Subject: gantry stacker for our sheet lines

Hello,

We build extrusion lines for optical sheet in PC, PMMA and ABS. Every line we sell now needs a gantry sheet stacker at its end, six a year. Today two people lift the sheets off by hand and scratch them.

The line makes 1,000 kg/h. Sheets are 2,400 mm long, 1,000, 1,220 or 1,500 mm wide and 0.8 to 10 mm thick. They arrive flat, 1,265 mm above the floor, and travel lengthwise. Rate the lifting side for 50 kg and the stack for 2,000 kg. Stacks are up to 750 mm high with their pallet. The surfaces must stay unmarked.

A fork truck fetches the stack from the front, through a clear width of at least 3,000 mm. The machine may take 5.0 m along the line by 5.2 m across it, and 3.1 m of height under the crane. The slab takes 4.5 t of machine besides the stack. Halls run at 5 to 35 °C, round the clock.

Our control cabinet stands apart and supplies 400 V three-phase and dry air at 5 bar. Motors and controls may add up to 4 kW. An emergency stop or a power cut must not drop a sheet or the stack. People walk past on all sides and lean on things, so keep them away from moving parts. The machine will carry a CE mark, and the European standards for lifting equipment apply.

Our steel fabricator will build it. His press brake folds up to 2,100 mm and his milling machine takes 2,000 mm. Loads for the lorry may be 2,400 mm wide, and nothing may be welded at the customer's site.

We can pay about 90,000 euros a machine.

Regards,
Head of line projects

The designer's answer:

**What the line asks every 12 seconds**

The thinnest, widest PC sheet weighs 2.4 × 1.5 × 0.0008 m × 1,200 kg/m³ = 3.5 kg. At 1,000 kg/h one arrives every 12.4 s; at 1,000 mm wide, one comes every 8.3 s. The thickest weighs 43 kg, inside the 50 kg rating. So the machine is quick with light sheets and strong enough for heavy ones, and the stack is a separate 2,000 kg problem.

**Stack beside the line, on a table that sinks**

Stacking beyond the conveyor's end would add a 2.4 m sheet to a 3.93 m conveyor, 6.3 m against the 5.0 m allowed. The stack therefore lies in front of the conveyor, and the carriage carries each sheet 1,880 mm across.

A fixed table would need a hoist that reaches down to 400 mm. That is 860 mm more stroke than the 300 mm chosen, and the guide rods would rise to about 3.6 m. Instead the table rises to 1,255 mm and steps down as the stack grows.

**Lifting two tonnes without blocking the fork truck**

Screw columns at the front would stand in the truck's way. At the rear only, they would hold 2,000 kg × 9.81 × 0.75 m = 14.7 kN m in cantilever. A scissor keeps everything under the deck.

The arms are 25 mm S355 plate, 2,100 mm between end pins. Two 100 mm rams push between the inner and outer arms. At the bottom the deck moves 4.85 times as far as the rams. With about 540 kg of deck and arms to lift as well, they need 2,540 × 9.81 × 4.85 = 121 kN, or 7.7 MPa. The relief valve opens at 9 MPa.

The outer arm bends most at its centre: 7.1 kN at the wheel × 1,043 mm = 7.4 kN m, about 72 MPa across the bored section. Each centre pin takes about 61 kN. Its 60 mm diameter gives 61 kN × 42.5 mm / 21,200 mm³ = 122 MPa at the inner arm's face, and 18 MPa in its 55 mm long bronze bush. A gap of 30 mm between the arms follows EN 1570-1.

**Holding a glossy sheet**

Clamps would mark edges and forks would scratch faces, so twelve 80 mm bellows cups grip from above. They hold 12 × 170 = 2,040 N against 490 N. The outer rows are 840 mm apart, so they also fit a centred 1,000 mm sheet. The ejectors' supply valves are normally open, which keeps the vacuum on through a power cut while the air lasts.

Two 63 mm air cylinders raise the cup frame. A second servo axis would add a drive, a brake and cables, and the price speaks against it for a stroke with two fixed ends. The cylinders pull 2,800 N; the frame and a 50 kg sheet weigh about 141 × 9.81 = 1,380 N. The sheet's middle lies 240 mm to the right of the hoist, so the right cylinder carries more than half. Even with the whole weight that far out it would be 1,380 × 660 / 840 = 1,080 N of its 1,400 N. A shaft with two pinions on upright racks keeps both ends level. Rod locks close when the air fails.

**Crossing in under three seconds**

A 750 W servo drives a 20:1 reducer on a cross shaft, whose two module 3 pinions run on racks beside the rails. Both ends thus move together with one motor. It gives 2.39 × 20 × 0.92 / 0.051 = 860 N. Accelerating about 317 kg at 1.5 m/s² takes 476 N. Top speed is 0.8 m/s, so a crossing takes 1.88 / 0.8 + 0.8 / 1.5 = 2.9 s.

Four size 25 rail blocks carry the carriage. Each rail beam is 200 mm square with 6 mm walls. Even without its middle support it would sag only about 0.3 mm under half the carriage.

**Straight rails on a welded frame**

The rail beams are 3,775 mm long and the mill takes 2,000 mm. Rail seats, shoulders and rack seats are therefore milled on separate pads, 1,620 mm long, two to a side. They are bolted down on laminated shims and levelled on site.

The portal is sawn box section and laser-cut plate in S235. At six a year nothing earns special tooling. Walls are 6 mm where M6 screws are tapped into the big sections, and mostly 4 mm elsewhere to save mass.

**Keeping a thin sheet from diving**

Twelve rubber-covered 100 mm rollers stand 330 mm apart. The free edge of a 0.8 mm PC sheet would droop about 120 mm over that gap and pass under the next roller. Ten 50 mm idlers shorten the longest gap on the sheet's way to 220 mm. The edge then meets the next roller less than 30 mm under its top, which is above its axis.

A 0.75 kW gearmotor drives the rollers by chain at 0.49 m/s. Pushers square the sheet against a guide that moves in by up to 250 mm for narrow sheet. The conveyor's folded sides are 3,930 mm long, too long for the fabricator's brake, and have to be bought in folded. A joint in them would interrupt the wall that carries the bearings.

**Guards, cables and hoses**

Polycarbonate panes close the rear and the upper right side, with steel panels below them on the right. A light curtain above a low steel guard covers the left opening. Cables from the cabinet end at five keyed sockets on the right rear post, and air at a manifold below. A cable chain takes both to the carriage, and the servo's cables run unbroken to the motor.

**Building and servicing it**

The scissor is pinned together on its anchored base, and the conveyor is built beside it. The portal's frames stand on jack screws and are bolted. The upper frame travels in two halves and a middle beam. Rails, carriage, drives and cup frame follow, then covers and cables.

For work under the raised table, two props swing down from the deck, turned from outside with a 32 mm spanner. The empty deck is lowered onto them. The pivots have grease nipples.

**Check against the brief**

- **Sheets and 50 kg:** the 50 kg are met, with a grip of 4.2 times the load. A 0.8 mm sheet 1,500 mm wide hangs down at its edges, about 330 mm beyond the outer cups, so laying it flat is to be tested; if it folds, the outer cups must move out along their 1,400 mm crossbars. Sheets much shorter than 2,400 mm would leave a cup open in every row and lose vacuum.
- **Stack of 2,000 kg:** met, at 7.7 of 9 MPa.
- **Stack of 750 mm:** met; 860 mm lie between the lowest deck and the laying height.
- **Rate:** missed for 0.8 mm sheet 1,000 and 1,220 mm wide, which comes every 8.3 and 10.1 s in PC and sooner in lighter ABS; to be tested at 1,500 mm. Two crossings and four hoist strokes take 9.2 s. The conveyor needs an estimated 8.6 s to bring in the next sheet, and the cups 1.7 s to come down and lift it: 10.3 s, before squaring and gripping. Every sheet under 10.3 × 1,000 / 3,600 = 2.9 kg comes too soon. The cure would be faster drives on conveyor, traverse and hoist, which the model that follows doesn't have; may the line slow down for these sheets instead? Light sheet is also missed at every change of stack. To raise the empty table the rams need up to 249 mm / 8.5 mm/s = 29 s, in which two or three such sheets arrive, and the truck's time comes on top. The cups and the conveyor can hold back only one sheet each, so the line must pause or the sheets need a place to wait, which the model doesn't have either.
- **Unmarked surfaces:** to be tested; silicone cups can leave traces, and would then have to give way to another material.
- **Sheet height of 1,265 mm:** met, with roller axes at 1,215 mm and a radius of 50 mm.
- **Truck opening:** met, 3,320 mm between foot plates and 3,280 mm beside a loop of conduit. A floor tie 190 mm high stops the truck's wheels, so its forks must reach in over it. The stack's middle lies 1,100 mm behind the tie's front, so the truck must be rated for 2,000 kg at that reach, or it can tip forward.
- **Space:** met along the line, with 4.24 m, and in height, with 2.74 m. Across the line the machine takes 4.56 m before the front light curtain is added. That may stand at most 5.20 − 4.56 = 0.64 m ahead of the operator panel; whether the stopping time allows it is to be tested.
- **Mass:** met on an estimate of 3.4 t. It may come out about half a tonne heavier, still under 4.5 t.
- **Supply:** 400 V and 5 bar met, provided that the cabinet also holds the servo's 230 V drive, the conveyor's inverter and a 24 V supply. The ratings add up to 2.2 + 0.75 + 0.75 + 0.12 = 3.82 kW, but motor losses come on top, and 5% already take it past 4 kW. The control must therefore keep the traverse still while the power unit runs, which would leave 3.07 kW before losses but isn't in the model yet; the draw with power unit and conveyor running together is to be tested.
- **Temperature:** met for the panes: fitted at 20 °C, their corner holes shift 1.88 m × 0.055 mm/m K × 15 K = 1.6 mm against the steel, and 7 mm holes on M5 screws leave 2 mm. Round-the-clock running is to be tested, once the life of cylinders, rod locks and chains at up to 8,400 sheets a day is worked out.
- **Stop and power cut:** to be tested. The brake, rod locks, check valves and vacuum are arranged to hold. If the cut stops the compressor too, the ejectors need an air reservoir with a check valve, which has to be sized and added to the model.
- **People kept out:** missed. The front is open and so are the gaps round the conveyor. The one under its left end is 815 mm high and nearly 2 m wide, so a person could crawl in. The machine must bring its own guards: a light curtain across the front, as far out as the stopping time asks, and fixed panels in the gaps and between the curtain's ends and the portal. The stopping time has still to be found, and the panels at the infeed have to be fitted to the end of the line and round the cables from the terminal box. The left light curtain depends on that time too: it stands 435 mm from the sheets' ends, which a hand at 2 m/s covers in 0.22 s, while the carriage takes 0.8 / 1.5 = 0.53 s to stop at its working rate. It must brake harder or the curtain must stand further out; this is to be tested. None of these guards is in the model that follows; they and the deck's trip bar hold up its release. What the guards bear when someone leans on them is also to be worked out.
- **Lifting standards:** missed as it stands, since the deck has no trip bar. It needs one all round its lower edge that closes the lowering valve. Two things have to be worked out: a mounting that clears the four posts on which that edge lands and the prop bearings 10 mm above it, and a cable that follows the deck through 855 mm. The CE mark also needs a risk assessment and proof of every lifting part's strength, beyond the stresses worked out above.
- **Lorry:** met, 2.08 m at the widest. **No site welding:** met.
- **Fabricator's limits:** met except for the two conveyor sides and the scissor arms, whose end bores lie 2,100 mm apart and need two set-ups on his mill. May the sides be folded elsewhere?
- **Price:** not costed; quotes for parts and fabrication have to be added up against the 90,000 euros. The air hoist, the single traverse motor, bought bearing units and plain sawn sections serve it.

design.py (build123d, millimetres) builds the pieces and their assembly, and ends with product, the parts list, where each made piece names the folder of its shop programs. Its other words: bodies: what moves as one, the first standing still; joins: how the copies of a body hold; joints: a tree, each at 0 in the pose drawn; stops: copies that meet at the end of a range; loops: pins that close a linkage; couples: gears, screws, belts and cables; cables: drawn only; order: each copy with the way it comes from, and how far; show: about six seconds of the product at work; stands: false if it is held, hung or bolted down; mounted: what a wall, door or bench holds; bends: pressed aside as the other moves; carries: the load of its use; yearly: how many are made in a year; spec: the ratings, loads, sizes and flows of such a product; drives: what moves each axis; tools: tool points with their payload. Part 1 of 6:

FILE: design.py
"""Gantry sheet stacker: portal, vacuum hoist, roller conveyor and scissor table."""

import math
from contextlib import contextmanager

from build123d import *


V = Vector
UP, DOWN, LEFT, RIGHT, FRONT, BACK = V(0, 0, 1), V(0, 0, -1), V(-1, 0, 0), V(1, 0, 0), V(0, -1, 0), V(0, 1, 0)
SIDES = (-1, 1)
ON_BASE = (Align.CENTER, Align.CENTER, Align.MIN)
UNDER = (Align.CENTER, Align.CENTER, Align.MAX)
CLEAR = {5: 5.5, 6: 6.6, 8: 9, 10: 11, 12: 13.5, 14: 15.5, 16: 18}  # clearance holes, ISO 273
PITCH = {5: 0.8, 6: 1, 8: 1.25, 10: 1.5, 12: 1.75, 14: 2, 16: 2, 20: 2.5}

BIG, MID, TIE, DEEP, BAR = (200, 200, 6), (150, 150, 6), (100, 150, 4), (100, 200, 4), (40, 60, 5)
LIGHT_BIG, LIGHT_MID = (*BIG[:2], 4), (*MID[:2], 4)
SIDE_TIE, SIDE_RAIL, STIFFENER = (100, 150, 5), (100, 200, 5), (30, 30, 2)
SHELF, TRUNKING, ARM_BAR = (200, 50, 6), (50, 30, 2), (60, 40, 5)
CROSS_TUBE, LEG, STAND_RAIL = (100, 100, 5), (100, 100, 3), (50, 100, 3)
SKIRT, RIB, STRINGER, LIP, LANDING = (60, 120, 5), (40, 60, 3), (100, 60, 6), (50, 40, 3), (40, 40, 4)
TORQUE_TUBE, BASE_TIE, PROP_TUBE = (100, 100, 8), (100, 50, 4), (25, 50, 2)
FENCE_RAIL, FENCE_UPRIGHT = (40, 40, 3), (60, 30, 3)
VENT = 4
HEAD_ACCESS = 11  # lets a screw's head through the near wall of a section
PLATE, CAP, SHEET = 20, 6, 2
WASHERS = {"Washer M5": (5.3, 10, 1), "Washer M6": (6.4, 12, 1.6), "Washer M8": (8.4, 16, 1.6), "Washer M10": (10.5, 20, 2), "Washer M14": (15, 28, 2.5), "Washer M16": (17, 30, 3),  # ISO 7089
           "Pane washer": (5.3, 15, 1), "Lock washer": (5.3, 10, 0.6), "Eye spacer": (8.4, 16, 5)}  # ISO 7093, DIN 6798

# Feet
FOOT_Z = 20
FOOT_TOP = FOOT_Z + PLATE
BIG_FOOT, BIG_JACK, BIG_ANCHOR = 380, 155, (65, 150)
SMALL_FOOT, SMALL_JACK, SMALL_ANCHOR = 280, 112, (108, 50)
JACK_L = 100
FOOT_GUSSET, GUSSET, GUSSET_T, GUSSET_CLIP = (85, 300), (60, 170), 12, 15

# Posts and the front frame
NEAR, FAR, SIDE = V(100, 100), V(3800, 100), V(3800, 1860)
CURTAIN_POST, REAR_POSTS = V(45, 1955), (V(45, 4075), V(3775, 4075))
HALF, MID_HALF = BIG[0] / 2, MID[0] / 2
FRONT_BEAM_Z = 1675
SEAT_Z = FRONT_BEAM_Z + BIG[1]
UPPER_Z = SEAT_Z + 2 * PLATE
UPPER_MID, UPPER_TOP = UPPER_Z + HALF, UPPER_Z + BIG[1]
SIDE_FLANGE, SIDE_PAD_T, SIDE_FLANGE_HOLES = (168, 216, 8), 12, (134, 140)  # the right side is bolted to the far post
SIDE_START = FAR.Y + HALF + SIDE_PAD_T + SIDE_FLANGE[2]
FRONT_SPAN, SIDE_SPAN = FAR.X - NEAR.X - BIG[0], SIDE.Y - HALF - SIDE_START
BAY_SPAN = REAR_POSTS[0].Y - CURTAIN_POST.Y - MID[0]
SIDE_X, SIDE_RAIL_Z = 3770, 1740  # middle of the right side's rails
DOUBLER, DOUBLER_AT = (1080, 60), V(3130, 0, 1830)
POST_CAP, POST_CAP_T, POST_CAP_HOLES = 280, 12, 240

# Upper frame
XC, GAUGE = 1360, 1800  # middle of the gantry; between its rails
RAIL_X = [XC + s * GAUGE / 2 for s in SIDES]
UPPER_LEFT, UPPER_RIGHT = RAIL_X[0] - HALF, RAIL_X[1] + HALF
JOINT_X, FLANGE, FLANGE_HOLES = 590, (290, 200), (246, 110)
CORNER_L = GAUGE / 2 + HALF - JOINT_X - PLATE
SEATS, SEAT, SEAT_HOLES, SEAT_GUSSETS = (XC - 720, XC + 720, 2690), (360, 340), (280, 270), 70
POST_PLATE, POST_HOLES = 250, 200
STUB_END, EXTENSION_END = 2830, FAR.X + HALF
EXTENSION_Z = UPPER_Z + PLATE + MID_HALF
OUTRIGGER_X, REAR_BEAM_END = -50, 3880
REAR_JOINT_X = (OUTRIGGER_X + REAR_BEAM_END) / 2  # the upper frame travels in two halves, each under 2,100 wide
RAIL_BEAM_END = REAR_POSTS[0].Y - HALF
LUG, LUG_HOLE, LUG_T, LUG_Y = (100, 160), 36, 15, (1900, 3400, 4075)

# Guards
GUARD_X, GUARD_Y, GUARD_RAIL_Z = 3800, SIDE_START + SIDE_SPAN / 2, 1030
PANE_T, PANE_W, PANE_GAP, PANE_EDGE, PANE_HOLE = 5, 755, 10, 13, 7
PANE_Z, PANEL_Z, PANE_PITCH = (1046, 1665), (165, 1014), 600  # rows of screws
WINDOW_X, WINDOW_Z, WINDOW_W, WINDOW_PITCH = -10, (1490, 1845), 970, 760
WINDOW_Y = (CURTAIN_POST.Y + REAR_POSTS[0].Y) / 2
FENCE_AT, FENCE_Z = V((REAR_POSTS[0].X + REAR_POSTS[1].X) / 2, REAR_POSTS[0].Y + MID_HALF), (170, 1835)  # the rear guard's middle, and its rails
FENCE_L, FENCE_BOLTS, FENCE_PANE_W, FENCE_PANE_Z, FENCE_ROWS = 3690, (1810, 1830), 1180, (150, 1870), (260, 755, 1250, 1745)
OPENING = (NEAR.Y + HALF, CURTAIN_POST.Y - MID_HALF)
LOW_GUARD_X, LOW_GUARD_Z, LOW_GUARD_H, LOW_GUARD_FLANGE, LOW_GUARD_PITCH = -30, 50, 450, 75, 310
OPENING_SCREW_X = 25
STRIP, STRIP_X, STRIP_Z, STRIP_PITCH = (100, 1160), -10, 1090, 1040
CURTAIN, CURTAIN_X, CURTAIN_PITCH = (40, 1090, 45), -35, 1120
CURTAIN_SLOT = 3  # one of its two brackets is slotted
COVER_X, COVER_FOOT, COVER_LIP, COVER_SCREW, COVER_PITCH = 961, 35, 60, 18, 430
COVER_Y, COVER_H, COVER_SCREWS = (665, 1225), (280, 460), (4, 3)  # left, right
COVER_L = [(RAIL_BEAM_END - y) / 2 for y in COVER_Y]  # each cover is two lengths, butted, to suit the brake
TRAY, TRAY_X, TRAY_Y, TRAY_Z, TRAY_ARMS, TRAY_ARM_L, TRAY_SCREW = (2050, 105, 50), 2435, 300, 2103, (450, 1300, 2200), 150, 25
CABLE_CHAIN, CHAIN_RADIUS, CHAIN_LINK, CHAIN_WALL, CHAIN_BEND_Y = (100, 60), 215, 67, 8, 1345
CHAIN_FOOT = 5 * CHAIN_LINK  # the straight links that lie in the tray next to the bend

# Operator panel and fittings
SHELF_X, SHELF_TOP, SHELF_CAP_T = (-195, 90), 1165, 4
NECK_AT, NECK, NECK_FLANGE, NECK_BORE, NECK_PCD = V(-115, -100, SHELF_TOP), (100, 115), (140, 12), 40, (120, 72)
SPIGOT, SPIGOT_RIM, SPIGOT_PLAY, KNOB_Z, KNOB = (70, 85), 20, 0.2, 52, (40, 25, 25)  # KNOB: diameter, height, stud
BOX_W, BOX_H, BOX_D, BOX_LIP = 390, 370, 163, 28
BOX_AT = V(-40, -90, SHELF_TOP + NECK[1])  # middle of the back wall's lower edge
DOOR_AT = BOX_AT + V(-BOX_D, 0, BOX_H / 2)
HINGE_PITCH, HINGE_L, HINGE_SCREWS, HINGE_REACH, HINGE_LEAF, HINGE_AXIS = 280, 64, 40, (17, 25), (6, 4), 5  # pairs: on the door, on the side wall
DOOR_SWING = 110
LOCK, LOCK_AT, LOCK_CAM, LOCK_GRIP = (19, 16, 16), (140, -87), 35, 2 * SHEET + 0.6  # barrel: thread, flats, length
SCREEN, SCREEN_CUT, SCREEN_AT, SCREEN_HOLES = (280, 220), (250, 190), (25, 50), (266, 160)
BUTTON_HOLE, STOP_AT, BUTTONS_AT, LAMP_AT = 22.5, (-115, -130), [(0, -130), (70, -130), (140, -130)], (-143, 140)
TOWER_FLANGE, TOWER_PCD, TOWER_CABLE, TOWER_HOLE = (90, 8), 76, 14, 30
PANEL_TOWER_AT, PANEL_TOWER = V(-88, -100, BOX_AT.Z + BOX_H), (66, 325, 442, 48)  # diameter, body from and to, lens
BEAM_TOWER_AT, BEAM_TOWER = V(425, 60, UPPER_TOP), (60, 180, 270, 66)
TRUNKING_AT, TRUNKING_L, TRUNKING_SCREWS, TRUNKING_OUTLET = V(172, -15, 230), 1445, (170, 720, 1270), 75
CONDUIT_D, CONDUIT_LOOP, CABLE_TIE, CABLE_TIES_Z, CABLE_TIE_Y, CABLE_TIE_HOLE = 16, 90, (4.8, 1.4), (40, 350, 595), 7, 6
BOX_LUG = (12, 4)  # a box's screw from its wall; its lug's thickness
JUNCTION, JUNCTION_AT = (110, 90, 100), V(0, 55, 995)
TOWER_BOX, TOWER_BOX_AT = (60, 45, 95), V(425, 265, UPPER_TOP)
TERMINAL, TERMINAL_AT = (400, 160, 120), REAR_POSTS[1] + V(MID_HALF, 0, 1500)  # outside the guard, where nothing moves
MANIFOLD, MANIFOLD_Z, STOP_BOX, STOP_BOX_AT = (60, 60, 60), 1180, (90, 90, 65), REAR_POSTS[1] + V(15, MID_HALF, 1100)
SOCKET_THREAD, SOCKET_PITCH, GLAND = (32, 10), 75, 20  # metric x 1.5
EARTH_RING = (10, 1, 16)
SENSOR, SENSOR_PITCH, PLUG = (50, 30, 20), 34, (14, 12)  # PLUG: a keyed M12 plug on its socket

# Conveyor
CONVEYOR_X, CONVEYOR_Y, CONVEYOR_Z = (-170, 3760), (2150, 3850), (1005, 1260)
YC = sum(CONVEYOR_Y) / 2
WEB, WEB_R, WEB_FLANGE, WEB_BOLT = 6, 8, 75, 50
INSIDE = CONVEYOR_Y[1] - CONVEYOR_Y[0] - 2 * WEB
LEGS_X, LEG_PLATE, LEG_PLATE_T, LEG_BOLTS, LEG_FOOT = (320, 2400, 2990, 3660), (200, 120), 12, 140, 160
LEG_GUSSET, LEG_GUSSET_Y = (50, 80), 35
LEG_Y = (CONVEYOR_Y[0] + LEG[0] / 2, CONVEYOR_Y[1] - LEG[0] / 2)
STAND_RAIL_Z, STAND_TIE_Z, STAND_RAIL_X = 110, 900, 150
CHAIN_PITCH, CHAIN_ROLLER, CHAIN_PLATE, CHAIN_WIDTH, SPROCKET_TEETH = 12.7, 8.51, 11.8, (7.75, 17), 18  # ISO 606 08B-1
SPROCKET_R = CHAIN_PITCH / 2 / math.sin(math.pi / SPROCKET_TEETH)
SPROCKET_ROWS, SPROCKET_L, SPROCKET_HUB, SPROCKET_Y = (18, 42), 72, 58, CONVEYOR_Y[1] + 6
ROLLER_LINKS, DRIVE_LINKS = 26, 16  # chain pitches between two axes
ROLLER_X, ROLLER_Z = [-60 + k * ROLLER_LINKS * CHAIN_PITCH for k in range(12)], 1215
ROLLER_D, ROLLER_TUBE, ROLLER_L = 100, (89, 3), 1550
JOURNAL_PLUG, JOURNAL_RIM, JOURNAL_SHOULDER, JOURNAL_PLAY, JOURNAL_SLOT = 20, 5, 40, 1, 34
IDLER, IDLER_AXLE, IDLER_LEAD = (50, 1590), 12, 110  # between the driven rollers, they keep a thin sheet's edge from diving
PASS_Z = ROLLER_Z + ROLLER_D / 2
IDLER_X, IDLER_Z = [x - IDLER_LEAD for x in ROLLER_X[2:]], PASS_Z - IDLER[0] / 2
DRIVEN = 8  # the jackshaft lies between this roller and the next
DRIVE_ANGLE = math.degrees(math.acos(ROLLER_LINKS / 2 / DRIVE_LINKS))
JACKSHAFT = V((ROLLER_X[DRIVEN] + ROLLER_X[DRIVEN + 1]) / 2, 0, ROLLER_Z - DRIVE_LINKS * CHAIN_PITCH * math.sin(math.radians(DRIVE_ANGLE)))
JACKSHAFT_Y, SHAFT_HOLE = (CONVEYOR_Y[0] - 42, SPROCKET_Y + SPROCKET_L), 44
GEARMOTOR_NECK, GEARMOTOR_PCD = 160, 90
CHAIN_GUARD_L, CHAIN_GUARD_Z, CHAIN_GUARD_D, CHAIN_GUARD_HOLES = 1890, (1012, 1044, 1264), 90, (200, 945, 1690)
CHAIN_GUARDS = [-130 + k * CHAIN_GUARD_L for k in range(2)]
CHAIN_GUARD_SCREWS = [start + x for start in CHAIN_GUARDS for x in CHAIN_GUARD_HOLES]
CHAIN_GUARD_SCREW_Z, PUSHER_VALVE_AT = 1028, V(1590, CONVEYOR_Y[1] - WEB, 1090)
SHEET_W, SHEET_GAP = 1500, 20  # the widest sheet runs in this far from the guide
STOP_BAR, STOP_PAD, STOP_PAD_Z, STOP_PAD_SCREWS = V(368, 0, 1240), (SHEET_W, 60, 12), 1255, (-600, 0, 600)
GUIDE_X, GUIDE_Y, GUIDE_Z, GUIDE_T = (410, 3640), YC - SHEET_W / 2 - SHEET_GAP, (1245, 1300), 20  # it reaches 20 under the rollers' tops
GUIDE_FLARE, GUIDE_NOTCH_GAP, GUIDE_SCREWS = (120, 15), 3, 30  # the lead-in's length and angle
GUIDE_ARM, GUIDE_ADJUST, GUIDE_CLAMP_Y = (50, 305, 6), 250, 2190  # the guide is set for sheet from 1,500 down to 1,000 wide
GUIDE_BRACKETS, GUIDE_BRACKET_W, GUIDE_BRACKET_Z, BRACKET_T = [IDLER_X[k] for k in (0, 3, 8)], 70, (1015, 1050, 1150), 8  # foot and screws
PUSHER, PUSHER_PLATE, PUSHER_ROD, PUSHER_GUIDES, PUSHER_SCREWS = (120, 110, 54), (110, 16, 44), 16, 86, (55, 70)
PUSHER_BORE, PUSHER_STROKE, PUSHER_REACH, PUSHER_SINK, PUSHER_Z = 40, 50, 10, 9, 1228
PUSHER_PAD, PUSHER_BRACKET, PUSHER_CLAMPS = (50, 35), (80, 210, 10), (140, 190)
PUSHER_PAD_Y = GUIDE_Y + SHEET_W + 1 + PUSHER_PAD[0] / 2 + PUSHER_STROKE  # the stroke ends 1 short of squeezing the sheet
PUSHER_Y, PUSHER_FOOT_Z = PUSHER_PAD_Y - PUSHER_PLATE[1] / 2 - PUSHER_STROKE - PUSHER_REACH, PUSHER_Z - PUSHER[2] / 2 - PUSHER_BRACKET[2]
*PUSHER_X, INFEED_X = [(ROLLER_X[k] + ROLLER_D / 2 + ROLLER_X[k + 1] - IDLER_LEAD - IDLER[0] / 2) / 2 for k in (3, 6, 10)]

# Shafts, keys and bearing units
SHAFT, KEY, KEY_DEPTH, KEY_TOP = 30, (32, 8, 7), 4, 18.3  # DIN 6885
HUB, SET_SCREW_END = 60, 10
UCFL206 = dict(bore=30, length=148, width=80, bolts=117, flange=14, hub=31, height=40)
UCFL208 = dict(bore=40, length=175, width=100, bolts=144, flange=16, hub=36, height=51)
UCP206 = dict(height=42.9, length=165, width=48, bolts=121, foot=17, body=31, ring=39)
GRUB, GRUB_END, RING_SHORT = (6, 5), 4.5, 15  # the grub screw of an insert bearing; a pillow block's ring from its middle
MODULE, PINION_TEETH, PINION_SHIFT, FACE, PINION_L, BACKLASH = 3, 34, 0.3, 30, 50, 0.2
PINION_R, TOOTH, RACK = MODULE * PINION_TEETH / 2, math.pi * MODULE, 30
RACK_PITCH_LINE, MESH = RACK - MODULE, PINION_R + PINION_SHIFT * MODULE  # from a rack's back, and from its pinion's axis

# Traverse
TRAVERSE, OVERTRAVEL = (-2070, 130), 40  # from buffer to buffer; the flag trips the sensors 100 before them, and still covers them on the buffers
RAIL, RAIL_PITCH, RAIL_HOLES, RAIL_Y, RAIL_SINK = (23, 22), 60, 51, 500, 9  # size 25 profile rail
RAIL_L = RAIL_PITCH * RAIL_HOLES
RAIL_PAD_L, RAIL_PAD_X, RAIL_PAD_T, RAIL_SHOULDER, RACK_STEP = 1620, (-85, 45), 12, 4, -45  # inward and outward of the rail's middle
PAD_SHIM, PAD_SCREW_X, PAD_SCREW_Y, BEARING_SHIM = (90, 30, 3), 32, range(60, RAIL_PAD_L, 300), 1
RAIL_SEAT, RAIL_PADS_Y = PAD_SHIM[2] + RAIL_PAD_T, (RAIL_Y, RAIL_Y + RAIL_PAD_L)
BLOCK, BLOCK_HOLES, BLOCK_Y = (70, 84, 36), (57, 45), 360
SADDLE_Z, SADDLE_T, SADDLE_W, SADDLE_Y = UPPER_TOP + RAIL_SEAT + BLOCK[2], 14, 90, (-410, 580)
CARRIAGE_Z = SADDLE_Z + SADDLE_T
CARRIAGE_TOP, CROSS_TUBE_Y, CROSS_TUBE_L = CARRIAGE_Z + CROSS_TUBE[1], 250, GAUGE + 70
CROSS_SHAFT_AT, CROSS_SHAFT_L = V(XC, YC + 490, CARRIAGE_Z + BEARING_SHIM + UCP206["height"]), GAUGE + 60
RACK_X, RACK_TEETH, RACK_AHEAD = GAUGE / 2 - 68, 245, 226  # counted in teeth
RACK_AT = V(0, CROSS_SHAFT_AT.Y - RACK_AHEAD * TOOTH, CROSS_SHAFT_AT.Z - MESH - RACK_PITCH_LINE)
RACK_SEAT, RACK_SINK, RACK_HOLES = RACK_AT.Z - UPPER_TOP - PAD_SHIM[2], 16, range(135, RAIL_PAD_L, 270)
RACK_SCREWS = [y - RACK_AT.Y for y in (start + y for start in RAIL_PADS_Y for y in RACK_HOLES) if y > RACK_AT.Y]
REDUCER, REDUCER_NECK, REDUCER_BOLTS, REDUCER_RATIO, SERVO_PCD = (110, 100, 100), 140, 72, 20, 90
MOUNT_T, MOUNT_H, MOUNT_SLOT = 12, 100, 54
BUFFER, BUFFER_STOP = (40, 30), (80, 85)
BUFFER_Z = SADDLE_Z + SADDLE_T / 2
FLAG, FLAG_X, TRAVERSE_SENSOR_Z = (120, 120), RAIL_X[0] + HALF + SENSOR[2] + 8, 2075
HOOD, HOOD_X, HOOD_FOOT, HOOD_SCREW = (80, 124, 104), GAUGE / 2 - 108, 23, (73, 75)  # over each traverse pinion
MAST_X, MAST_H, CHAIN_ARM_X, CHAIN_ARM_L = 2180, 340, 2140, 350
CARRIAGE_BOX_X, VALVE_X, VALVE = 1410, 1240, (130, 40, 60)

# Hoist and cup frame
HOIST, STATION = 300, 320
HOIST_PLATE, GUIDE_PLATE, HOIST_PLATE_T = (-160, 50), (-50, 95), 15  # outward and inward of the station
HOIST_TOP = CARRIAGE_TOP + HOIST_PLATE_T
ROD, ROD_Y, ROD_L = 30, 140, 920
BUSH, BUSH_FLANGE, BUSH_PCD = (45, 54), (74, 10), 60
CYLINDER_X, CYLINDER_SCREWS, CYLINDER_COLLAR, CYLINDER_L, CYLINDER_WH = -100, 56.5, 45, 480, 37  # ISO 15552, bore 63
LEVEL_BEARING_X, LEVEL_SHAFT_L, LEVEL_Z = 65, 2 * STATION + 40, HOIST_TOP + UCP206["height"]
HOIST_RACK_Y = -MESH - RACK_PITCH_LINE + RACK / 2
PROFILE, SLOT, SLOT_LIP, SLOT_DEPTH, SLOT_WIDE, PROFILE_BORE = 40, 8.2, 4.5, 12.2, 20, 6.8  # 40 series, slot 8
SLOT_NUT = (1.2, 6.4)  # its rib between the lips, its body under them
PUSHER_BAR_Z = PUSHER_FOOT_Z - PROFILE / 2
CUP, CUP_H, CUP_SQUEEZE, HOLDER, HOLDER_OFFSET = 80, 60, 5, (85, 30, 30), 45  # the bellows give 24: the squeeze and the thickest sheet take 15
G14, G18 = 13.16, 9.73  # pipe threads, ISO 228
LIPS_Z = PASS_Z + HOIST - CUP_SQUEEZE
CROSSBAR_Z = LIPS_Z + CUP_H + HOLDER[2]
SPINE_Z = CROSSBAR_Z + PROFILE
YOKE_Z, YOKE_T, YOKE_X, YOKE_L, YOKE_SCREWS = SPINE_Z + 2 * PROFILE, 15, (-140, 40), 540, (-110, 10)
ROD_Z = YOKE_Z + YOKE_T
CUP_X, CUP_Y, CROSSBAR_L = ROLLER_X[2:9:2], (-420, 0, 420), 1400
SPINE_X, SPINE_Y, SPINE_L = 510, 240, 2100
LINK_L, FLOAT_NUT, BRIDGE = 285, 8, (50, 330, 12)
FLOAT_L = CARRIAGE_Z - CYLINDER_WH - FLOAT_NUT - ROD_Z - LINK_L
EJECTOR, EJECTOR_X = (110, 40, 60), (1180, 1360, 1540)
HOIST_RACK_GAPS, ROD_TAP = (LEVEL_Z - ROD_Z - 10.5 * TOOTH, 46), 30  # the first gap above the rack's foot, and their count

# Scissor table
DECK_AT, DECK, DECK_T = V(1600, 1130, 400), (2400, 1600), 6
DECK_UNDER = DECK_AT.Z - DECK_T
RIBS_X, RIB_Z = (820, 1180, 1800, 2180), DECK_UNDER - RIB[1]
LIP_X, LIP_Y, LIP_GAP = 330, DECK_AT.Y + 736, 16  # its face, and the room between that and the stack
BASE_RAIL, BASE_TIES_X, POWER_PLATE, POWER_X, POWER_SCREWS = (2360, 150, 15), (470, 2730), (320, 10), 2010, (260, 500)
BASE_Y, BASE_ANCHOR = 640, (1160, 50)  # a base rail from the deck's middle, and its anchors from its own
LANDING_X, LANDING_Y, LANDING_PAD = 1020, 770, 90
PIN, WHEEL, WHEEL_W, BUSH_D, PIN_PLAY, PRESS = 40, 80, 41, 48, 0.05, 0.08
BUSH_BORE = PIN + 0.06  # as turned: pressing in closes it to the size of the other seats
PIN_HEAD, PIN_RELIEF, PIN_LOCK = (70, 8), 0.6, 28
NIPPLE, GREASE_WAY = (8, 1, 8), 7  # thread, pitch, depth
ARM_L, ARM_T, ARM_END, ARM_DEPTH, ARM_SHOULDER = 2100, 25, 38, (78, 90), (120, 85)
OUTER_Y, ARM_GAP, LUG_PLAY = 682.5, 30, 1  # the outer arms' middles from the deck's; EN 1570-1 asks for the gap
INNER_Y = OUTER_Y - ARM_T - ARM_GAP
CENTRE_PIN, CENTRE_HEAD, BOSS = 60, (90, 8), (100, 15)
CENTRE_BUSH_D, CENTRE_PRESS, CENTRE_BLOCK, END_PLAY, ARM_TIE_AT = 70, 0.1, (120, 50), 0.5, 900
LOW_PIN_Z, HIGH_PIN_Z = BASE_RAIL[2] + WHEEL / 2, RIB_Z - WHEEL / 2
CENTRE = V(1560, DECK_AT.Y, (LOW_PIN_Z + HIGH_PIN_Z) / 2)
ARM_ANGLE = math.asin((HIGH_PIN_Z - LOW_PIN_Z) / ARM_L)
LOW_TUBE, HORN_TUBE, HORN_LAND = (-875, 25), (180, 105), 12  # along the arm and above its axis
RAM_LUG, RAM_Y, RAM_EYE, RAM_CLOSED, RAM_STROKE = (70, 30), 530, (80, 45), 500, 250
RAM_FORK, FORK_PLAY = (80, 20), 0.5  # the fingers by which a ram's lug is welded round three sides of its tube
HINGE_LUG_W = 110
KEEPER, KEEPER_X, KEEPER_PLAY, KEEPER_SENSORS = (390, 50, 6), 2456, 0.7, 162  # it holds a wheel on its track, and is centred on the wheel's travel
PROP_AT, PROP_L, PROP_Y, PROP_HUB, PROP_SOCKET = V(DECK_AT.X, DECK_AT.Y, RIB_Z), 1120, 720, 70, (102, 77, 6)  # PROP_SOCKET: its sides, and the room round the prop
PROP_ENDS, PROP_FLATS, SPANNER_HOLE = (25, 3), (32, 20), 34  # the shaft beyond its bearings; it is turned from outside, with a 32 mm spanner
PROP_SHAFT_Y = -DECK[1] / 2 - UCFL208["height"] - PROP_ENDS[0]
PROP_SHAFT_L = DECK[1] + 2 * UCFL208["height"] + sum(PROP_ENDS)
CRANK, CRANK_ANGLE, CRANK_HUB, GAS_Y, GAS_DROP, PROP_LUG_T = 70, 33, (40, 32), 450, 200, 10  # the gas spring passes its dead centre 12 degrees before the props stand upright
SHOULDER = (8, 16)  # of the screws that carry the gas spring
GAS_SPRING_EYES_L = 304  # length extended, between the eyes' middles
GAS_SPRING_EYES_STROKE = 100  # stroke
GAS_SPRING_EYES_ROD = 10  # rod diameter
GAS_SPRING_EYES_TUBE = 22  # tube diameter
GAS_SPRING_EYES_BODY = 153  # tube length
GAS_SPRING_EYES_PIN = 8.1  # hole in the eye
GAS_SPRING_EYES_EYE = 16  # eye's outer diameter
GAS_SPRING_EYES_T = 10  # eye's thickness
GAS_SPRING_EYES_END = 24  # eye's middle to its shoulder


def facing(point, way):
    """A place whose z axis points along way."""
    return Plane(V(point), z_dir=way).location


def lying(point, x, y):
    """A place with the given x and y axes."""
    return Plane(V(point), x_dir=x, z_dir=x.cross(y)).location


def grid(dx, dy):
    return [V(a * dx / 2, b * dy / 2) for a in SIDES for b in SIDES]


def ring(pcd, count=4, start=45):
    return [V(pcd / 2, 0).rotate(Axis.Z, start + 360 * k / count) for k in range(count)]


def spots(place, points):
    """Points of a piece, where they lie in the machine."""
    return [(place * Pos(p)).position for p in points]


def drill(d, way, depth, mouths, origin=(0, 0, 0)):
    """Holes in the piece being built, whose origin lies at origin."""
    with Locations(*[facing(V(p) - V(origin), way) for p in mouths]):
        Cylinder(d / 2, depth, align=ON_BASE, mode=Mode.SUBTRACT)


def holes(d, points):
    """Holes in the sketch being drawn."""
    with Locations(*points):
        Circle(d / 2, mode=Mode.SUBTRACT)


def member(axis, section, length, vented=True):
    """A length of box section from the origin along an axis."""
    width, height, wall = section
    plane, a, b = {"X": (Plane.YZ, width, height), "Y": (Plane.ZX, height, width), "Z": (Plane.XY, width, height)}[axis]
    with BuildPart() as tube:
        with BuildSketch(plane):
            RectangleRounded(a, b, 2 * wall)
            RectangleRounded(a - 2 * wall, b - 2 * wall, wall, mode=Mode.SUBTRACT)
        extrude(amount=length)
        if vented:
            out = BACK if axis == "X" else RIGHT
            drill(VENT, -out, wall, [plane.z_dir * min(length / 2, 360) + out * (width / 2)])
    return tube.part


def flat(length, width, thickness, corner, *patterns):
    """A rectangular plate on z = 0 with patterns of holes: (diameter, points)."""
    with BuildPart() as plate:
        with BuildSketch():
            RectangleRounded(length, width, corner)
            for d, points in patterns:
                holes(d, points)
        extrude(amount=thickness)
    return plate.part


def folded(fold, length):
    """Sheet bent about lines along x. fold: the corners (y, z) of its middle line, its thickness, its inner radius."""
    corners, thickness, radius = fold
    with BuildPart() as sheet:
        with BuildSketch(Plane.YZ):
            with BuildLine():
                FilletPolyline(*corners, radius=radius + thickness / 2)
            trace(line_width=thickness)
        extrude(amount=length)
    return sheet.part


def turned(profile):
    """A solid of revolution about z through the points (diameter, z)."""
    with BuildPart() as part:
        with BuildSketch(Plane.XZ):
            with BuildLine():
                Polyline(*[(d / 2, z) for d, z in profile], close=True)
            make_face()
        revolve(axis=Axis.Z)
    return part.part


def sleeve(outer, bore, length, edge=0.5):
    """The profile of a ring with all four edges broken."""
    return [(bore + 2 * edge, 0), (outer - 2 * edge, 0), (outer, edge), (outer, length - edge), (outer - 2 * edge, length), (bore + 2 * edge, length), (bore, length - edge), (bore, edge)]


def keyseat(*at):
    """Seats for DIN 6885 keys in the +x side of a shaft along z."""
    with BuildSketch(Plane.YZ.offset(SHAFT / 2 - KEY_DEPTH)) as seats:
        with Locations(*[(0, z) for z in at]):
            SlotOverall(KEY[0], KEY[1], rotation=90)
    extrude(seats.sketch, KEY_DEPTH, mode=Mode.SUBTRACT)


def keyed_bore(start, length):
    """A bore along z for the shaft, with its keyway toward +x."""
    with BuildSketch(Plane.XY.offset(start)) as bore:
        Circle(SHAFT / 2)
        Rectangle(KEY_TOP, KEY[1], align=(Align.MIN, Align.CENTER))
    extrude(bore.sketch, length, mode=Mode.SUBTRACT)


def tooth_gaps(first, count):
    """The gaps of a rack that runs along y with its teeth up."""
    flank = math.tan(math.radians(20))
    root, tip = TOOTH / 4 - 1.25 * MODULE * flank, TOOTH / 4 + MODULE * flank
    with BuildSketch(Plane.YZ) as gaps:
        with Locations(*[(first + k * TOOTH, RACK_PITCH_LINE) for k in range(count)]):
            Polygon((-root, -1.25 * MODULE), (root, -1.25 * MODULE), (tip, MODULE), (-tip, MODULE), align=None)
    extrude(gaps.sketch, RACK / 2, both=True, mode=Mode.SUBTRACT)


def slotted_section(cells):
    """Aluminium profile, 40 wide and one or two cells high, across x."""
    half, mouth, wide = PROFILE / 2, SLOT / 2, SLOT_WIDE / 2
    slot = [(half, mouth), (half - SLOT_LIP, mouth), (half - SLOT_LIP, wide), (half - SLOT_LIP - 2, wide), (half - SLOT_DEPTH, mouth)]
    middles = [(k - (cells - 1) / 2) * PROFILE for k in range(cells)]
    with BuildSketch(Plane.YZ) as section:
        RectangleRounded(PROFILE, cells * PROFILE, 4)
        with Locations(*[Location((0, m), a) for m in middles for a in (0, 180)], Location((0, middles[-1]), 90), Location((0, middles[0]), -90)):
            Polygon(*slot, *[(x, -y) for x, y in reversed(slot)], align=None, mode=Mode.SUBTRACT)
        holes(PROFILE_BORE, [(0, m) for m in middles])
        if cells == 2:
            RectangleRounded(26, 14, 3, mode=Mode.SUBTRACT)
    return section.sketch


# Where screws go in, in the machine's coordinates
def lugs_of(size):
    return [V(s * (size[0] / 2 + BOX_LUG[0]), 0) for s in SIDES]


SENSOR_HOLES = [V(s * SENSOR_PITCH / 2, 0) for s in SIDES]
SOCKET_MOUTHS, COUPLING_MOUTH = [V(k * SOCKET_PITCH, -TERMINAL[1] / 2, TERMINAL[2] / 2) for k in range(-2, 3)], V(0, -MANIFOLD[1] / 2, MANIFOLD[2] / 2)  # on the terminal box, on the manifold
JUNCTION_PLACE, TOWER_BOX_PLACE, TERMINAL_PLACE = lying(JUNCTION_AT, UP, BACK), lying(TOWER_BOX_AT, BACK, LEFT), lying(TERMINAL_AT, UP, FRONT)
MANIFOLD_PLACE, STOP_BOX_PLACE = lying((TERMINAL_AT.X, TERMINAL_AT.Y, MANIFOLD_Z), UP, FRONT), lying(STOP_BOX_AT, UP, RIGHT)
CARRIAGE_BOX_PLACE, VALVE_PLACE = Pos(CARRIAGE_BOX_X, YC - CROSS_TUBE_Y, CARRIAGE_TOP), Pos(VALVE_X, YC - CROSS_TUBE_Y, CARRIAGE_TOP)
TRAVERSE_SENSORS = [lying((RAIL_X[0] + HALF, YC - CROSS_TUBE_Y + y, TRAVERSE_SENSOR_Z), BACK, UP) for y in (TRAVERSE[0] + OVERTRAVEL, 0, TRAVERSE[1] - OVERTRAVEL)]
STACK_SENSOR = lying((GUARD_X - BAR[0] / 2, GUARD_Y, ROLLER_Z + 35), UP, BACK)
SHEET_SENSORS = [lying((STOP_BAR.X + PROFILE / 2 + STOP_PAD[2], YC - 300, STOP_BAR.Z), BACK, UP),  # they look up: arrival, slowing down, infeed
                 *[lying((x + PROFILE / 2, YC, PUSHER_BAR_Z), BACK, UP) for x in (PUSHER_X[0], INFEED_X)]]
PUSHER_VALVE_PLACE = lying(PUSHER_VALVE_AT, RIGHT, UP)
EARTH_STUDS = {"portal": lying(TERMINAL_AT + V(0, 40, 290), DOWN, BACK), "carriage": lying((CARRIAGE_BOX_X + 130, YC - CROSS_TUBE_Y + 25, CARRIAGE_TOP), LEFT, FRONT),
               "conveyor": lying((JACKSHAFT.X + 130, CONVEYOR_Y[1] - WEB, 1060), RIGHT, UP), "table": lying((POWER_X + 120, DECK_AT.Y + 330, POWER_PLATE[1]), FRONT, RIGHT)}
HINGE_ROWS = [s * HINGE_PITCH / 2 + k * HINGE_SCREWS / 2 for s in SIDES for k in SIDES]
LOW_GUARD_MOUTHS = [[V(OPENING_SCREW_X, y, LOW_GUARD_Z + (LOW_GUARD_H + s * LOW_GUARD_PITCH) / 2) for s in SIDES] for y in OPENING]
STRIP_MOUTHS = [[V(OPENING_SCREW_X, y, STRIP_Z + s * STRIP_PITCH / 2) for s in SIDES] for y in OPENING]
TRUNKING_MOUTHS = [V(TRUNKING_AT.X, 0, TRUNKING_AT.Z + z) for z in TRUNKING_SCREWS]
COVER_HOLES = [[length / 2 + (k - (count - 1) / 2) * COVER_PITCH for k in range(count)] for length, count in zip(COVER_L, COVER_SCREWS)]
COVER_MOUTHS = [[V(XC + s * (COVER_X + COVER_SCREW), COVER_Y[k] + n * COVER_L[k] + y, UPPER_TOP) for n in range(2) for y in COVER_HOLES[k]] for k, s in enumerate(SIDES)]
PANE_Y = [GUARD_Y + s * (PANE_W + PANE_GAP) / 2 for s in SIDES]
WINDOWS_Y = [WINDOW_Y + s * (WINDOW_W + PANE_GAP) / 2 for s in SIDES]
PAD_MOUTHS = [[V(x + s * PAD_SCREW_X, start + y, UPPER_TOP) for start in RAIL_PADS_Y for y in PAD_SCREW_Y for s in SIDES] for x in RAIL_X]
FENCE_MOUTHS = [[FENCE_AT + V(s * x, 0, z) for x in FENCE_BOLTS for z in FENCE_Z] for s in SIDES]
FENCE_PANES_X, FENCE_SCREW_X = [k * (FENCE_PANE_W + PANE_GAP) for k in (-1, 0, 1)], FENCE_PANE_W / 2 - PANE_EDGE
FENCE_PANE_SCREWS = [(s * FENCE_SCREW_X, z) for s in SIDES for z in FENCE_ROWS] + [(0, z) for z in FENCE_Z]


def guard_mouths(*rows):
    return [V(GUARD_X + BAR[0] / 2, y + s * PANE_PITCH / 2, z) for z in rows for y in PANE_Y for s in SIDES]


def window_mouths(*rows):
    return [V(WINDOW_X + BAR[0] / 2, y + s * WINDOW_PITCH / 2, z) for z in rows for y in WINDOWS_Y for s in SIDES]


def unit_bolts(unit):
    return [V(s * unit["bolts"] / 2, 0) for s in SIDES]


# Portal: feet, posts and the front frame

def make_big_foot():
    anchors = [(BIG_ANCHOR[0], s * BIG_ANCHOR[1]) for s in SIDES]
    return flat(BIG_FOOT, BIG_FOOT, PLATE, 10, (20, grid(2 * BIG_JACK, 2 * BIG_JACK)), (CLEAR[16] + 4, anchors))


def make_small_foot():
    anchors = [(s * SMALL_ANCHOR[0], SMALL_ANCHOR[1]) for s in SIDES]
    return flat(SMALL_FOOT, SMALL_FOOT, PLATE, 10, (20, grid(2 * SMALL_JACK, 2 * SMALL_JACK)), (CLEAR[16] + 4, anchors))


def gusset(width, height):
    with BuildPart() as plate:
        with BuildSketch():
            Polygon((GUSSET_CLIP, 0), (width, 0), (width, 10), (10, height), (0, height), (0, GUSSET_CLIP), align=None)
        extrude(amount=GUSSET_T / 2, both=True)
    return plate.part


def make_foot_gusset():
    return gusset(*FOOT_GUSSET)


def make_gusset():
    return gusset(*GUSSET)


def make_near_post():
    origin = NEAR + UP * FOOT_TOP
    with BuildPart() as post:
        add(member("Z", BIG, FRONT_BEAM_Z - FOOT_TOP))
        drill(5, BACK, BIG[2], TRUNKING_MOUTHS, origin)
        drill(5, RIGHT, BIG[2], spots(JUNCTION_PLACE, lugs_of(JUNCTION)), origin)
        drill(6, FRONT, BIG[2], STRIP_MOUTHS[0], origin)
        drill(6, FRONT, BIG[2], LOW_GUARD_MOUTHS[0], origin)
    return post.part


def make_far_post():
    return member("Z", LIGHT_BIG, UPPER_Z + PLATE - 2 * POST_CAP_T - FOOT_TOP)


def small_post():
    return member("Z", MID, SEAT_Z - FOOT_TOP)


def make_rear_post():
    with BuildPart() as post:
        add(small_post())
        drill(6, FRONT, MID[2], FENCE_MOUTHS[0], REAR_POSTS[0] + UP * FOOT_TOP)
    return post.part


def make_terminal_post():
    origin = REAR_POSTS[1] + UP * FOOT_TOP
    with BuildPart() as post:
        add(small_post())
        drill(6, FRONT, MID[2], FENCE_MOUTHS[1], origin)
        drill(5, FRONT, MID[2], spots(STOP_BOX_PLACE, lugs_of(STOP_BOX)), origin)
        drill(5, LEFT, MID[2], spots(TERMINAL_PLACE, lugs_of(TERMINAL)) + spots(MANIFOLD_PLACE, lugs_of(MANIFOLD)) + [EARTH_STUDS["portal"].position], origin)
    return post.part


def make_curtain_post():
    origin = CURTAIN_POST + UP * FOOT_TOP
    with BuildPart() as post:
        add(small_post())
        drill(6, BACK, MID[2], STRIP_MOUTHS[1], origin)
        drill(6, BACK, MID[2], LOW_GUARD_MOUTHS[1], origin)
    return post.part


def make_front_beam():
    return member("X", LIGHT_BIG, FAR.X - HALF - CAP)


def make_front_tie():
    return member("X", TIE, FRONT_SPAN)


def make_doubler():
    return flat(*DOUBLER, CAP, 3)


def make_beam_cap():
    return flat(BIG[0], BIG[1], CAP, 2 * BIG[2])


def make_extension_cap():
    return flat(MID[0], MID[1], CAP, 2 * LIGHT_MID[2])


def make_post_cap():
    return flat(POST_CAP, POST_CAP, POST_CAP_T, 10, (12, grid(POST_CAP_HOLES, POST_CAP_HOLES)))


def make_extension_pad():
    return flat(POST_CAP, POST_CAP, POST_CAP_T, 10, (CLEAR[12], grid(POST_CAP_HOLES, POST_CAP_HOLES)))


def make_side_pad():
    return flat(*SIDE_FLANGE[:2], SIDE_PAD_T, 8, (10, grid(*SIDE_FLANGE_HOLES)))


def make_side_flange():
    return flat(*SIDE_FLANGE, 8, (CLEAR[10], grid(*SIDE_FLANGE_HOLES)))


def make_seat():
    return flat(*SEAT, PLATE, 10, (CLEAR[16], grid(*SEAT_HOLES)))


def make_seat_pad():
    return flat(*SEAT, PLATE, 10, (16, grid(*SEAT_HOLES)))


def make_post_plate():
    return flat(POST_PLATE, POST_PLATE, PLATE, 10, (CLEAR[16], grid(POST_HOLES, POST_HOLES)))


def make_post_pad():
    return flat(POST_PLATE, POST_PLATE, PLATE, 10, (16, grid(POST_HOLES, POST_HOLES)))


def side_member(section, z, *rows):
    """A rail of the right side, tapped for the guard's screws."""
    with BuildPart() as rail:
        add(member("Y", section, SIDE_SPAN))
        drill(5, LEFT, section[2], guard_mouths(*rows), (GUARD_X + (BAR[0] - section[0]) / 2, SIDE_START, z))
    return rail.part


def make_side_tie():
    return side_member(SIDE_TIE, FOOT_TOP + TIE[1] / 2, PANEL_Z[0])


def make_side_rail():
    return side_member(SIDE_RAIL, SIDE_RAIL_Z, PANE_Z[1])


def make_guard_rail():
    return side_member(BAR, GUARD_RAIL_Z, PANEL_Z[1], PANE_Z[0])


def make_lower_upright():
    return member("Z", BAR, GUARD_RAIL_Z - BAR[1] / 2 - FOOT_TOP - TIE[1])


def make_upper_upright():
    foot = GUARD_RAIL_Z + BAR[1] / 2
    with BuildPart() as bar:
        add(member("Z", BAR, SIDE_RAIL_Z - DEEP[1] / 2 - foot))
        drill(5, RIGHT, BAR[2], spots(STACK_SENSOR, SENSOR_HOLES), (GUARD_X, GUARD_Y, foot))
    return bar.part


def make_bay_tie():
    return member("Y", TIE, BAY_SPAN)


def make_window_bar():
    with BuildPart() as bar:
        add(member("Y", BAR, BAY_SPAN))
        drill(5, LEFT, BAR[2], window_mouths(0), (WINDOW_X, CURTAIN_POST.Y + MID_HALF, 0))
    return bar.part


def make_window_upright():
    return member("Z", BAR, WINDOW_Z[1] - WINDOW_Z[0] - BAR[1])


# Portal: the upper frame

def make_left_corner():
    origin = (UPPER_LEFT + CAP, NEAR.Y, UPPER_MID)
    with BuildPart() as corner:
        add(member("X", BIG, CORNER_L - CAP))
        drill(5, DOWN, BIG[2], [BEAM_TOWER_AT + p for p in ring(TOWER_PCD, 3, 60)], origin)
    return corner.part


def make_right_corner():
    return member("X", LIGHT_BIG, CORNER_L)


def make_middle_beam():
    return member("X", LIGHT_BIG, 2 * (JOINT_X - PLATE))


def make_corner_flange():
    return flat(*FLANGE, PLATE, 10, (12, grid(*FLANGE_HOLES)))


def make_joint_flange():
    return flat(*FLANGE, PLATE, 10, (CLEAR[12], grid(*FLANGE_HOLES)))


def make_left_rail_beam():
    origin = (RAIL_X[0], NEAR.Y + HALF, UPPER_MID)
    with BuildPart() as beam:
        add(member("Y", BIG, RAIL_BEAM_END - origin[1]))
        drill(6, DOWN, BIG[2], COVER_MOUTHS[0] + PAD_MOUTHS[0], origin)
        drill(5, DOWN, BIG[2], spots(TOWER_BOX_PLACE, lugs_of(TOWER_BOX)), origin)
        drill(5, LEFT, BIG[2], [p for place in TRAVERSE_SENSORS for p in spots(place, SENSOR_HOLES)], origin)
    return beam.part


def make_right_rail_beam():
    origin = (RAIL_X[1], NEAR.Y + HALF, UPPER_MID)
    with BuildPart() as beam:
        add(member("Y", BIG, RAIL_BEAM_END - origin[1]))
        drill(6, DOWN, BIG[2], COVER_MOUTHS[1] + PAD_MOUTHS[1], origin)
    return beam.part


def make_rear_beam():
    return member("X", LIGHT_BIG, REAR_JOINT_X - PLATE - OUTRIGGER_X)


def make_outrigger():
    return member("X", LIGHT_BIG, UPPER_LEFT - OUTRIGGER_X)


def make_side_beam():
    return member("Y", DEEP, RAIL_BEAM_END - CURTAIN_POST.Y - HALF)


def make_extension_stub():
    return member("X", LIGHT_BIG, STUB_END - CAP - UPPER_RIGHT)


def make_extension_beam():
    return member("X", LIGHT_MID, EXTENSION_END - CAP - STUB_END)


def make_extension_tie():
    return member("X", LIGHT_MID, EXTENSION_END - CAP - UPPER_RIGHT)


def make_lifting_lug():
    reach, height = LUG
    with BuildPart() as lug:
        with BuildSketch() as outline:
            Polygon((0, 0), (0, -height), (20, -height), (reach + 25, 0), align=None)
            fillet(outline.vertices().sort_by(Axis.X)[-1], 25)
            holes(LUG_HOLE, [(reach / 2, -40)])
        extrude(amount=LUG_T / 2, both=True)
    return lug.part


RAIL_SCREW_Y = [RAIL_PITCH * (k + 0.5) for k in range(RAIL_HOLES)]


def make_rail_pad():  # the seat and shoulder of a size 25 profile rail, and the rack's seat, are milled in one set-up; no machine takes the welded beam, so two lengths are bolted to it, levelled on shims
    (inner, outer), shoulder = RAIL_PAD_X, RAIL_PAD_T + RAIL_SHOULDER
    with BuildPart() as pad:
        with BuildSketch(Plane.XZ):
            Polygon((outer, 0), (outer, RAIL_PAD_T), (-RAIL[0] / 2, RAIL_PAD_T), (-RAIL[0] / 2, shoulder), (RACK_STEP, shoulder), (RACK_STEP, RACK_SEAT), (inner, RACK_SEAT), (inner, 0), align=None)
        extrude(amount=-RAIL_PAD_L)
        drill(6, UP, RAIL_PAD_T, [(0, y, 0) for y in RAIL_SCREW_Y if y < RAIL_PAD_L])
        drill(8, UP, RACK_SEAT, [(RACK_X - GAUGE / 2, y, 0) for y in RACK_HOLES])
        drill(CLEAR[6] + 0.4, UP, shoulder, [(s * PAD_SCREW_X, y, 0) for y in PAD_SCREW_Y for s in SIDES])
    return pad.part


def make_buffer_stop():
    return flat(*BUFFER_STOP, PLATE, 3, (8, [(0, BUFFER_Z - UPPER_TOP - BUFFER_STOP[1] / 2)]))


def make_tray_arm():
    with BuildPart() as arm:
        add(member("X", ARM_BAR, TRAY_ARM_L, vented=False))
        drill(5, DOWN, ARM_BAR[2], [(TRAY_X - UPPER_RIGHT + s * TRAY_SCREW, 0, ARM_BAR[1] / 2) for s in SIDES])
    return arm.part


# Covers and guards

COVER_FOLDS = [([(COVER_FOOT, SHEET / 2), (0, SHEET / 2), (0, h - SHEET / 2), (-COVER_LIP, h - SHEET / 2)], SHEET, SHEET) for h in COVER_H]
TRAY_FOLD = ([(-TRAY[1] / 2, TRAY[2]), (-TRAY[1] / 2, SHEET / 2), (TRAY[1] / 2, SHEET / 2), (TRAY[1] / 2, TRAY[2])], SHEET, SHEET)
LOW_GUARD_L = OPENING[1] - OPENING[0]
LOW_GUARD_FOLD = ([(SHEET / 2, -LOW_GUARD_FLANGE), (SHEET / 2, -SHEET / 2), (LOW_GUARD_L - SHEET / 2, -SHEET / 2), (LOW_GUARD_L - SHEET / 2, -LOW_GUARD_FLANGE)], SHEET, SHEET)


def rail_cover(side):
    with BuildPart() as cover:
        add(folded(COVER_FOLDS[side], COVER_L[side]))
        drill(CLEAR[6] + 0.4, UP, SHEET, [(x, COVER_SCREW, 0) for x in COVER_HOLES[side]])
    return cover.part


def make_left_cover():
    return rail_cover(0)


def make_right_cover():
    return rail_cover(1)


def make_chain_tray():
    with BuildPart() as tray:
        add(folded(TRAY_FOLD, TRAY[0]))
        drill(CLEAR[5] + 0.5, UP, SHEET, [(y - TRAY_Y, s * TRAY_SCREW, 0) for y in TRAY_ARMS for s in SIDES])
    return tray.part

def make_low_guard():
    with BuildPart() as guard:
        add(folded(LOW_GUARD_FOLD, LOW_GUARD_H))
        drill(CLEAR[6] + 0.4, BACK, LOW_GUARD_L, [(p.Z - LOW_GUARD_Z, 0, LOW_GUARD_X - p.X) for p in LOW_GUARD_MOUTHS[0]])
    return guard.part


def make_guard_stiffener():  # behind the low guard, against a kick
    return member("Y", STIFFENER, LOW_GUARD_L - 5 * SHEET, vented=False)


def pane(width, rows, pitch, thickness, hole):
    height = rows[1] - rows[0]
    return flat(width, height + 2 * PANE_EDGE, thickness, 5, (hole, grid(pitch, height)))


def make_side_pane():
    return pane(PANE_W, PANE_Z, PANE_PITCH, PANE_T, PANE_HOLE)


def make_side_panel():
    return pane(PANE_W, PANEL_Z, PANE_PITCH, SHEET, CLEAR[5])


def make_window():
    return pane(WINDOW_W, WINDOW_Z, WINDOW_PITCH, PANE_T, PANE_HOLE)


def make_fence_rail():
    with BuildPart() as rail:
        add(member("X", FENCE_RAIL, FENCE_L, vented=False))
        for d, side in ((CLEAR[6], -1), (HEAD_ACCESS, 1)):  # the screws clamp the wall that lies on the post
            drill(d, FRONT * side, FENCE_RAIL[2], [(FENCE_L / 2 + s * x, side * FENCE_RAIL[0] / 2) for s in SIDES for x in FENCE_BOLTS])
        drill(5, FRONT, FENCE_RAIL[2], [(FENCE_L / 2 + x, FENCE_RAIL[0] / 2) for x in FENCE_PANES_X])
    return rail.part


def make_fence_upright():
    foot, edge = FENCE_Z[0] + FENCE_RAIL[1] / 2, PANE_GAP / 2 + PANE_EDGE
    with BuildPart() as upright:
        add(member("Z", FENCE_UPRIGHT, FENCE_Z[1] - FENCE_RAIL[1] / 2 - foot))
        drill(5, FRONT, FENCE_UPRIGHT[2], [(s * edge, FENCE_UPRIGHT[1] / 2, z - foot) for s in SIDES for z in FENCE_ROWS])
    return upright.part


def make_fence_pane():
    return flat(FENCE_PANE_W, FENCE_PANE_Z[1] - FENCE_PANE_Z[0], PANE_T, 5, (PANE_HOLE, [(x, z - sum(FENCE_PANE_Z) / 2) for x, z in FENCE_PANE_SCREWS]))


def make_curtain_strip():
    return flat(*STRIP, CAP, 3, (CLEAR[6], [(OPENING_SCREW_X - STRIP_X, s * STRIP_PITCH / 2) for s in SIDES]), (5, [(CURTAIN_X - STRIP_X, s * CURTAIN_PITCH / 2) for s in SIDES]))


def make_trunking():
    with BuildPart() as duct:
        add(member("Z", TRUNKING, TRUNKING_L, vented=False))
        drill(CLEAR[5], FRONT, TRUNKING[2], [(0, TRUNKING[1] / 2, z) for z in TRUNKING_SCREWS])
        drill(HEAD_ACCESS, BACK, TRUNKING[2], [(0, -TRUNKING[1] / 2, z) for z in TRUNKING_SCREWS])
        drill(CABLE_TIE_HOLE, RIGHT, TRUNKING[0], [(-TRUNKING[0] / 2, CABLE_TIE_Y, z) for z in CABLE_TIES_Z])
        drill(CONDUIT_D, LEFT, TRUNKING[2], [(TRUNKING[0] / 2, 0, TRUNKING_OUTLET)])
    return duct.part


# Operator panel

BOX_FOLD = ([(s * y, z) for s, order in ((-1, 1), (1, -1)) for y, z in [(BOX_W / 2 - BOX_LIP, BOX_D - SHEET / 2), (BOX_W / 2 - SHEET / 2, BOX_D - SHEET / 2), (BOX_W / 2 - SHEET / 2, SHEET / 2)][::order]], SHEET, SHEET)
BOX_MIDDLE = BOX_AT + LEFT * (BOX_D / 2)
NECK_H = NECK[1] - SPIGOT_RIM
NECK_PROFILE = [(SPIGOT[0] + 2, 0), (NECK_FLANGE[0] - 2, 0), (NECK_FLANGE[0], 1), (NECK_FLANGE[0], NECK_FLANGE[1] - 1), (NECK_FLANGE[0] - 2, NECK_FLANGE[1]), (NECK[0], NECK_FLANGE[1]),
                (NECK[0], NECK_H - 1), (NECK[0] - 2, NECK_H), (SPIGOT[0] + 2, NECK_H), (SPIGOT[0], NECK_H - 1), (SPIGOT[0], 1)]
SPIGOT_D = SPIGOT[0] - SPIGOT_PLAY
SPIGOT_PROFILE = [(NECK_BORE + 2, -SPIGOT[1]), (SPIGOT_D - 2, -SPIGOT[1]), (SPIGOT_D, 1 - SPIGOT[1]), (SPIGOT_D, 0), (NECK[0] - 2, 0), (NECK[0], 1),
                  (NECK[0], SPIGOT_RIM - 1), (NECK[0] - 2, SPIGOT_RIM), (NECK_BORE + 2, SPIGOT_RIM), (NECK_BORE, SPIGOT_RIM - 1), (NECK_BORE, 1 - SPIGOT[1])]
KNOB_WAYS = (FRONT, LEFT)


def make_shelf():
    origin = (SHELF_X[0], -SHELF[0] / 2, SHELF_TOP - SHELF[1] / 2)
    with BuildPart() as shelf:
        add(member("X", SHELF, SHELF_X[1] - SHELF_X[0], vented=False))
        drill(6, DOWN, SHELF[2], [NECK_AT + p for p in ring(NECK_PCD[0])], origin)
        drill(NECK_BORE, DOWN, SHELF[2], [NECK_AT], origin)  # the way of the panel's cable
        drill(GLAND, UP, SHELF[2], [NECK_AT + DOWN * SHELF[1]], origin)
    return shelf.part


def make_shelf_cap():
    return flat(SHELF[0], SHELF[1], SHELF_CAP_T, 2 * SHELF[2])


def make_panel_neck():
    with BuildPart() as neck:
        add(turned(NECK_PROFILE))
        drill(CLEAR[6], UP, NECK_FLANGE[1], ring(NECK_PCD[0]))
        for out in KNOB_WAYS:
            drill(8, -out, NECK[0] / 2, [out * (NECK[0] / 2) + UP * KNOB_Z])
    return neck.part


def make_panel_spigot():  # it stands in the neck, where two knobs clamp it
    with BuildPart() as spigot:
        add(turned(SPIGOT_PROFILE))
        drill(6, DOWN, SPIGOT_RIM - 3, [p + UP * SPIGOT_RIM for p in ring(NECK_PCD[1])])
    return spigot.part


def make_panel_shell():
    rows = [BOX_H / 2 - CAP + z for z in HINGE_ROWS]
    with BuildPart() as shell:
        add(folded(BOX_FOLD, BOX_H - 2 * CAP))
        drill(12, DOWN, SHEET, [(x, HINGE_REACH[0] - BOX_W / 2, BOX_D) for x in rows])  # room for the heads of the door's screws
        drill(CLEAR[5], BACK, SHEET, [(x, -BOX_W / 2, BOX_D - HINGE_REACH[1]) for x in rows])
    return shell.part


def make_backing_plate():  # behind each hinge
    return flat(HINGE_L, 20, CAP, 3, (5, [(s * HINGE_SCREWS / 2, 0) for s in SIDES]))


def make_panel_floor():
    neck = V(NECK_AT.X - BOX_MIDDLE.X, NECK_AT.Y - BOX_MIDDLE.Y)
    return flat(BOX_D, BOX_W, CAP, 2 * SHEET, (GLAND, [neck]), (CLEAR[6], [neck + p for p in ring(NECK_PCD[1])]))


def make_panel_roof():
    tower = V(PANEL_TOWER_AT.X - BOX_MIDDLE.X, PANEL_TOWER_AT.Y - BOX_MIDDLE.Y)
    return flat(BOX_D, BOX_W, CAP, 2 * SHEET, (TOWER_HOLE, [tower]), (5, [tower + p for p in ring(TOWER_PCD, 3, 60)]))


def make_panel_door():
    with BuildSketch() as lock_hole:
        Circle(LOCK[0] / 2 + 0.1)
        Rectangle(2 * LOCK[0], LOCK[1] + 0.2, mode=Mode.INTERSECT)
    with BuildPart() as door:
        with BuildSketch():
            RectangleRounded(BOX_W, BOX_H, 3)
            with Locations(SCREEN_AT):
                RectangleRounded(*SCREEN_CUT, 2, mode=Mode.SUBTRACT)
            with Locations(LOCK_AT):
                add(lock_hole.sketch, mode=Mode.SUBTRACT)
            holes(CLEAR[5], [V(HINGE_REACH[0] - BOX_W / 2, z) for z in HINGE_ROWS] + [V(SCREEN_AT) + p for p in grid(*SCREEN_HOLES)])
            holes(BUTTON_HOLE, [STOP_AT, LAMP_AT, *BUTTONS_AT])  # IEC 60947-5-1, 22 mm devices
        extrude(amount=SHEET)
    return door.part
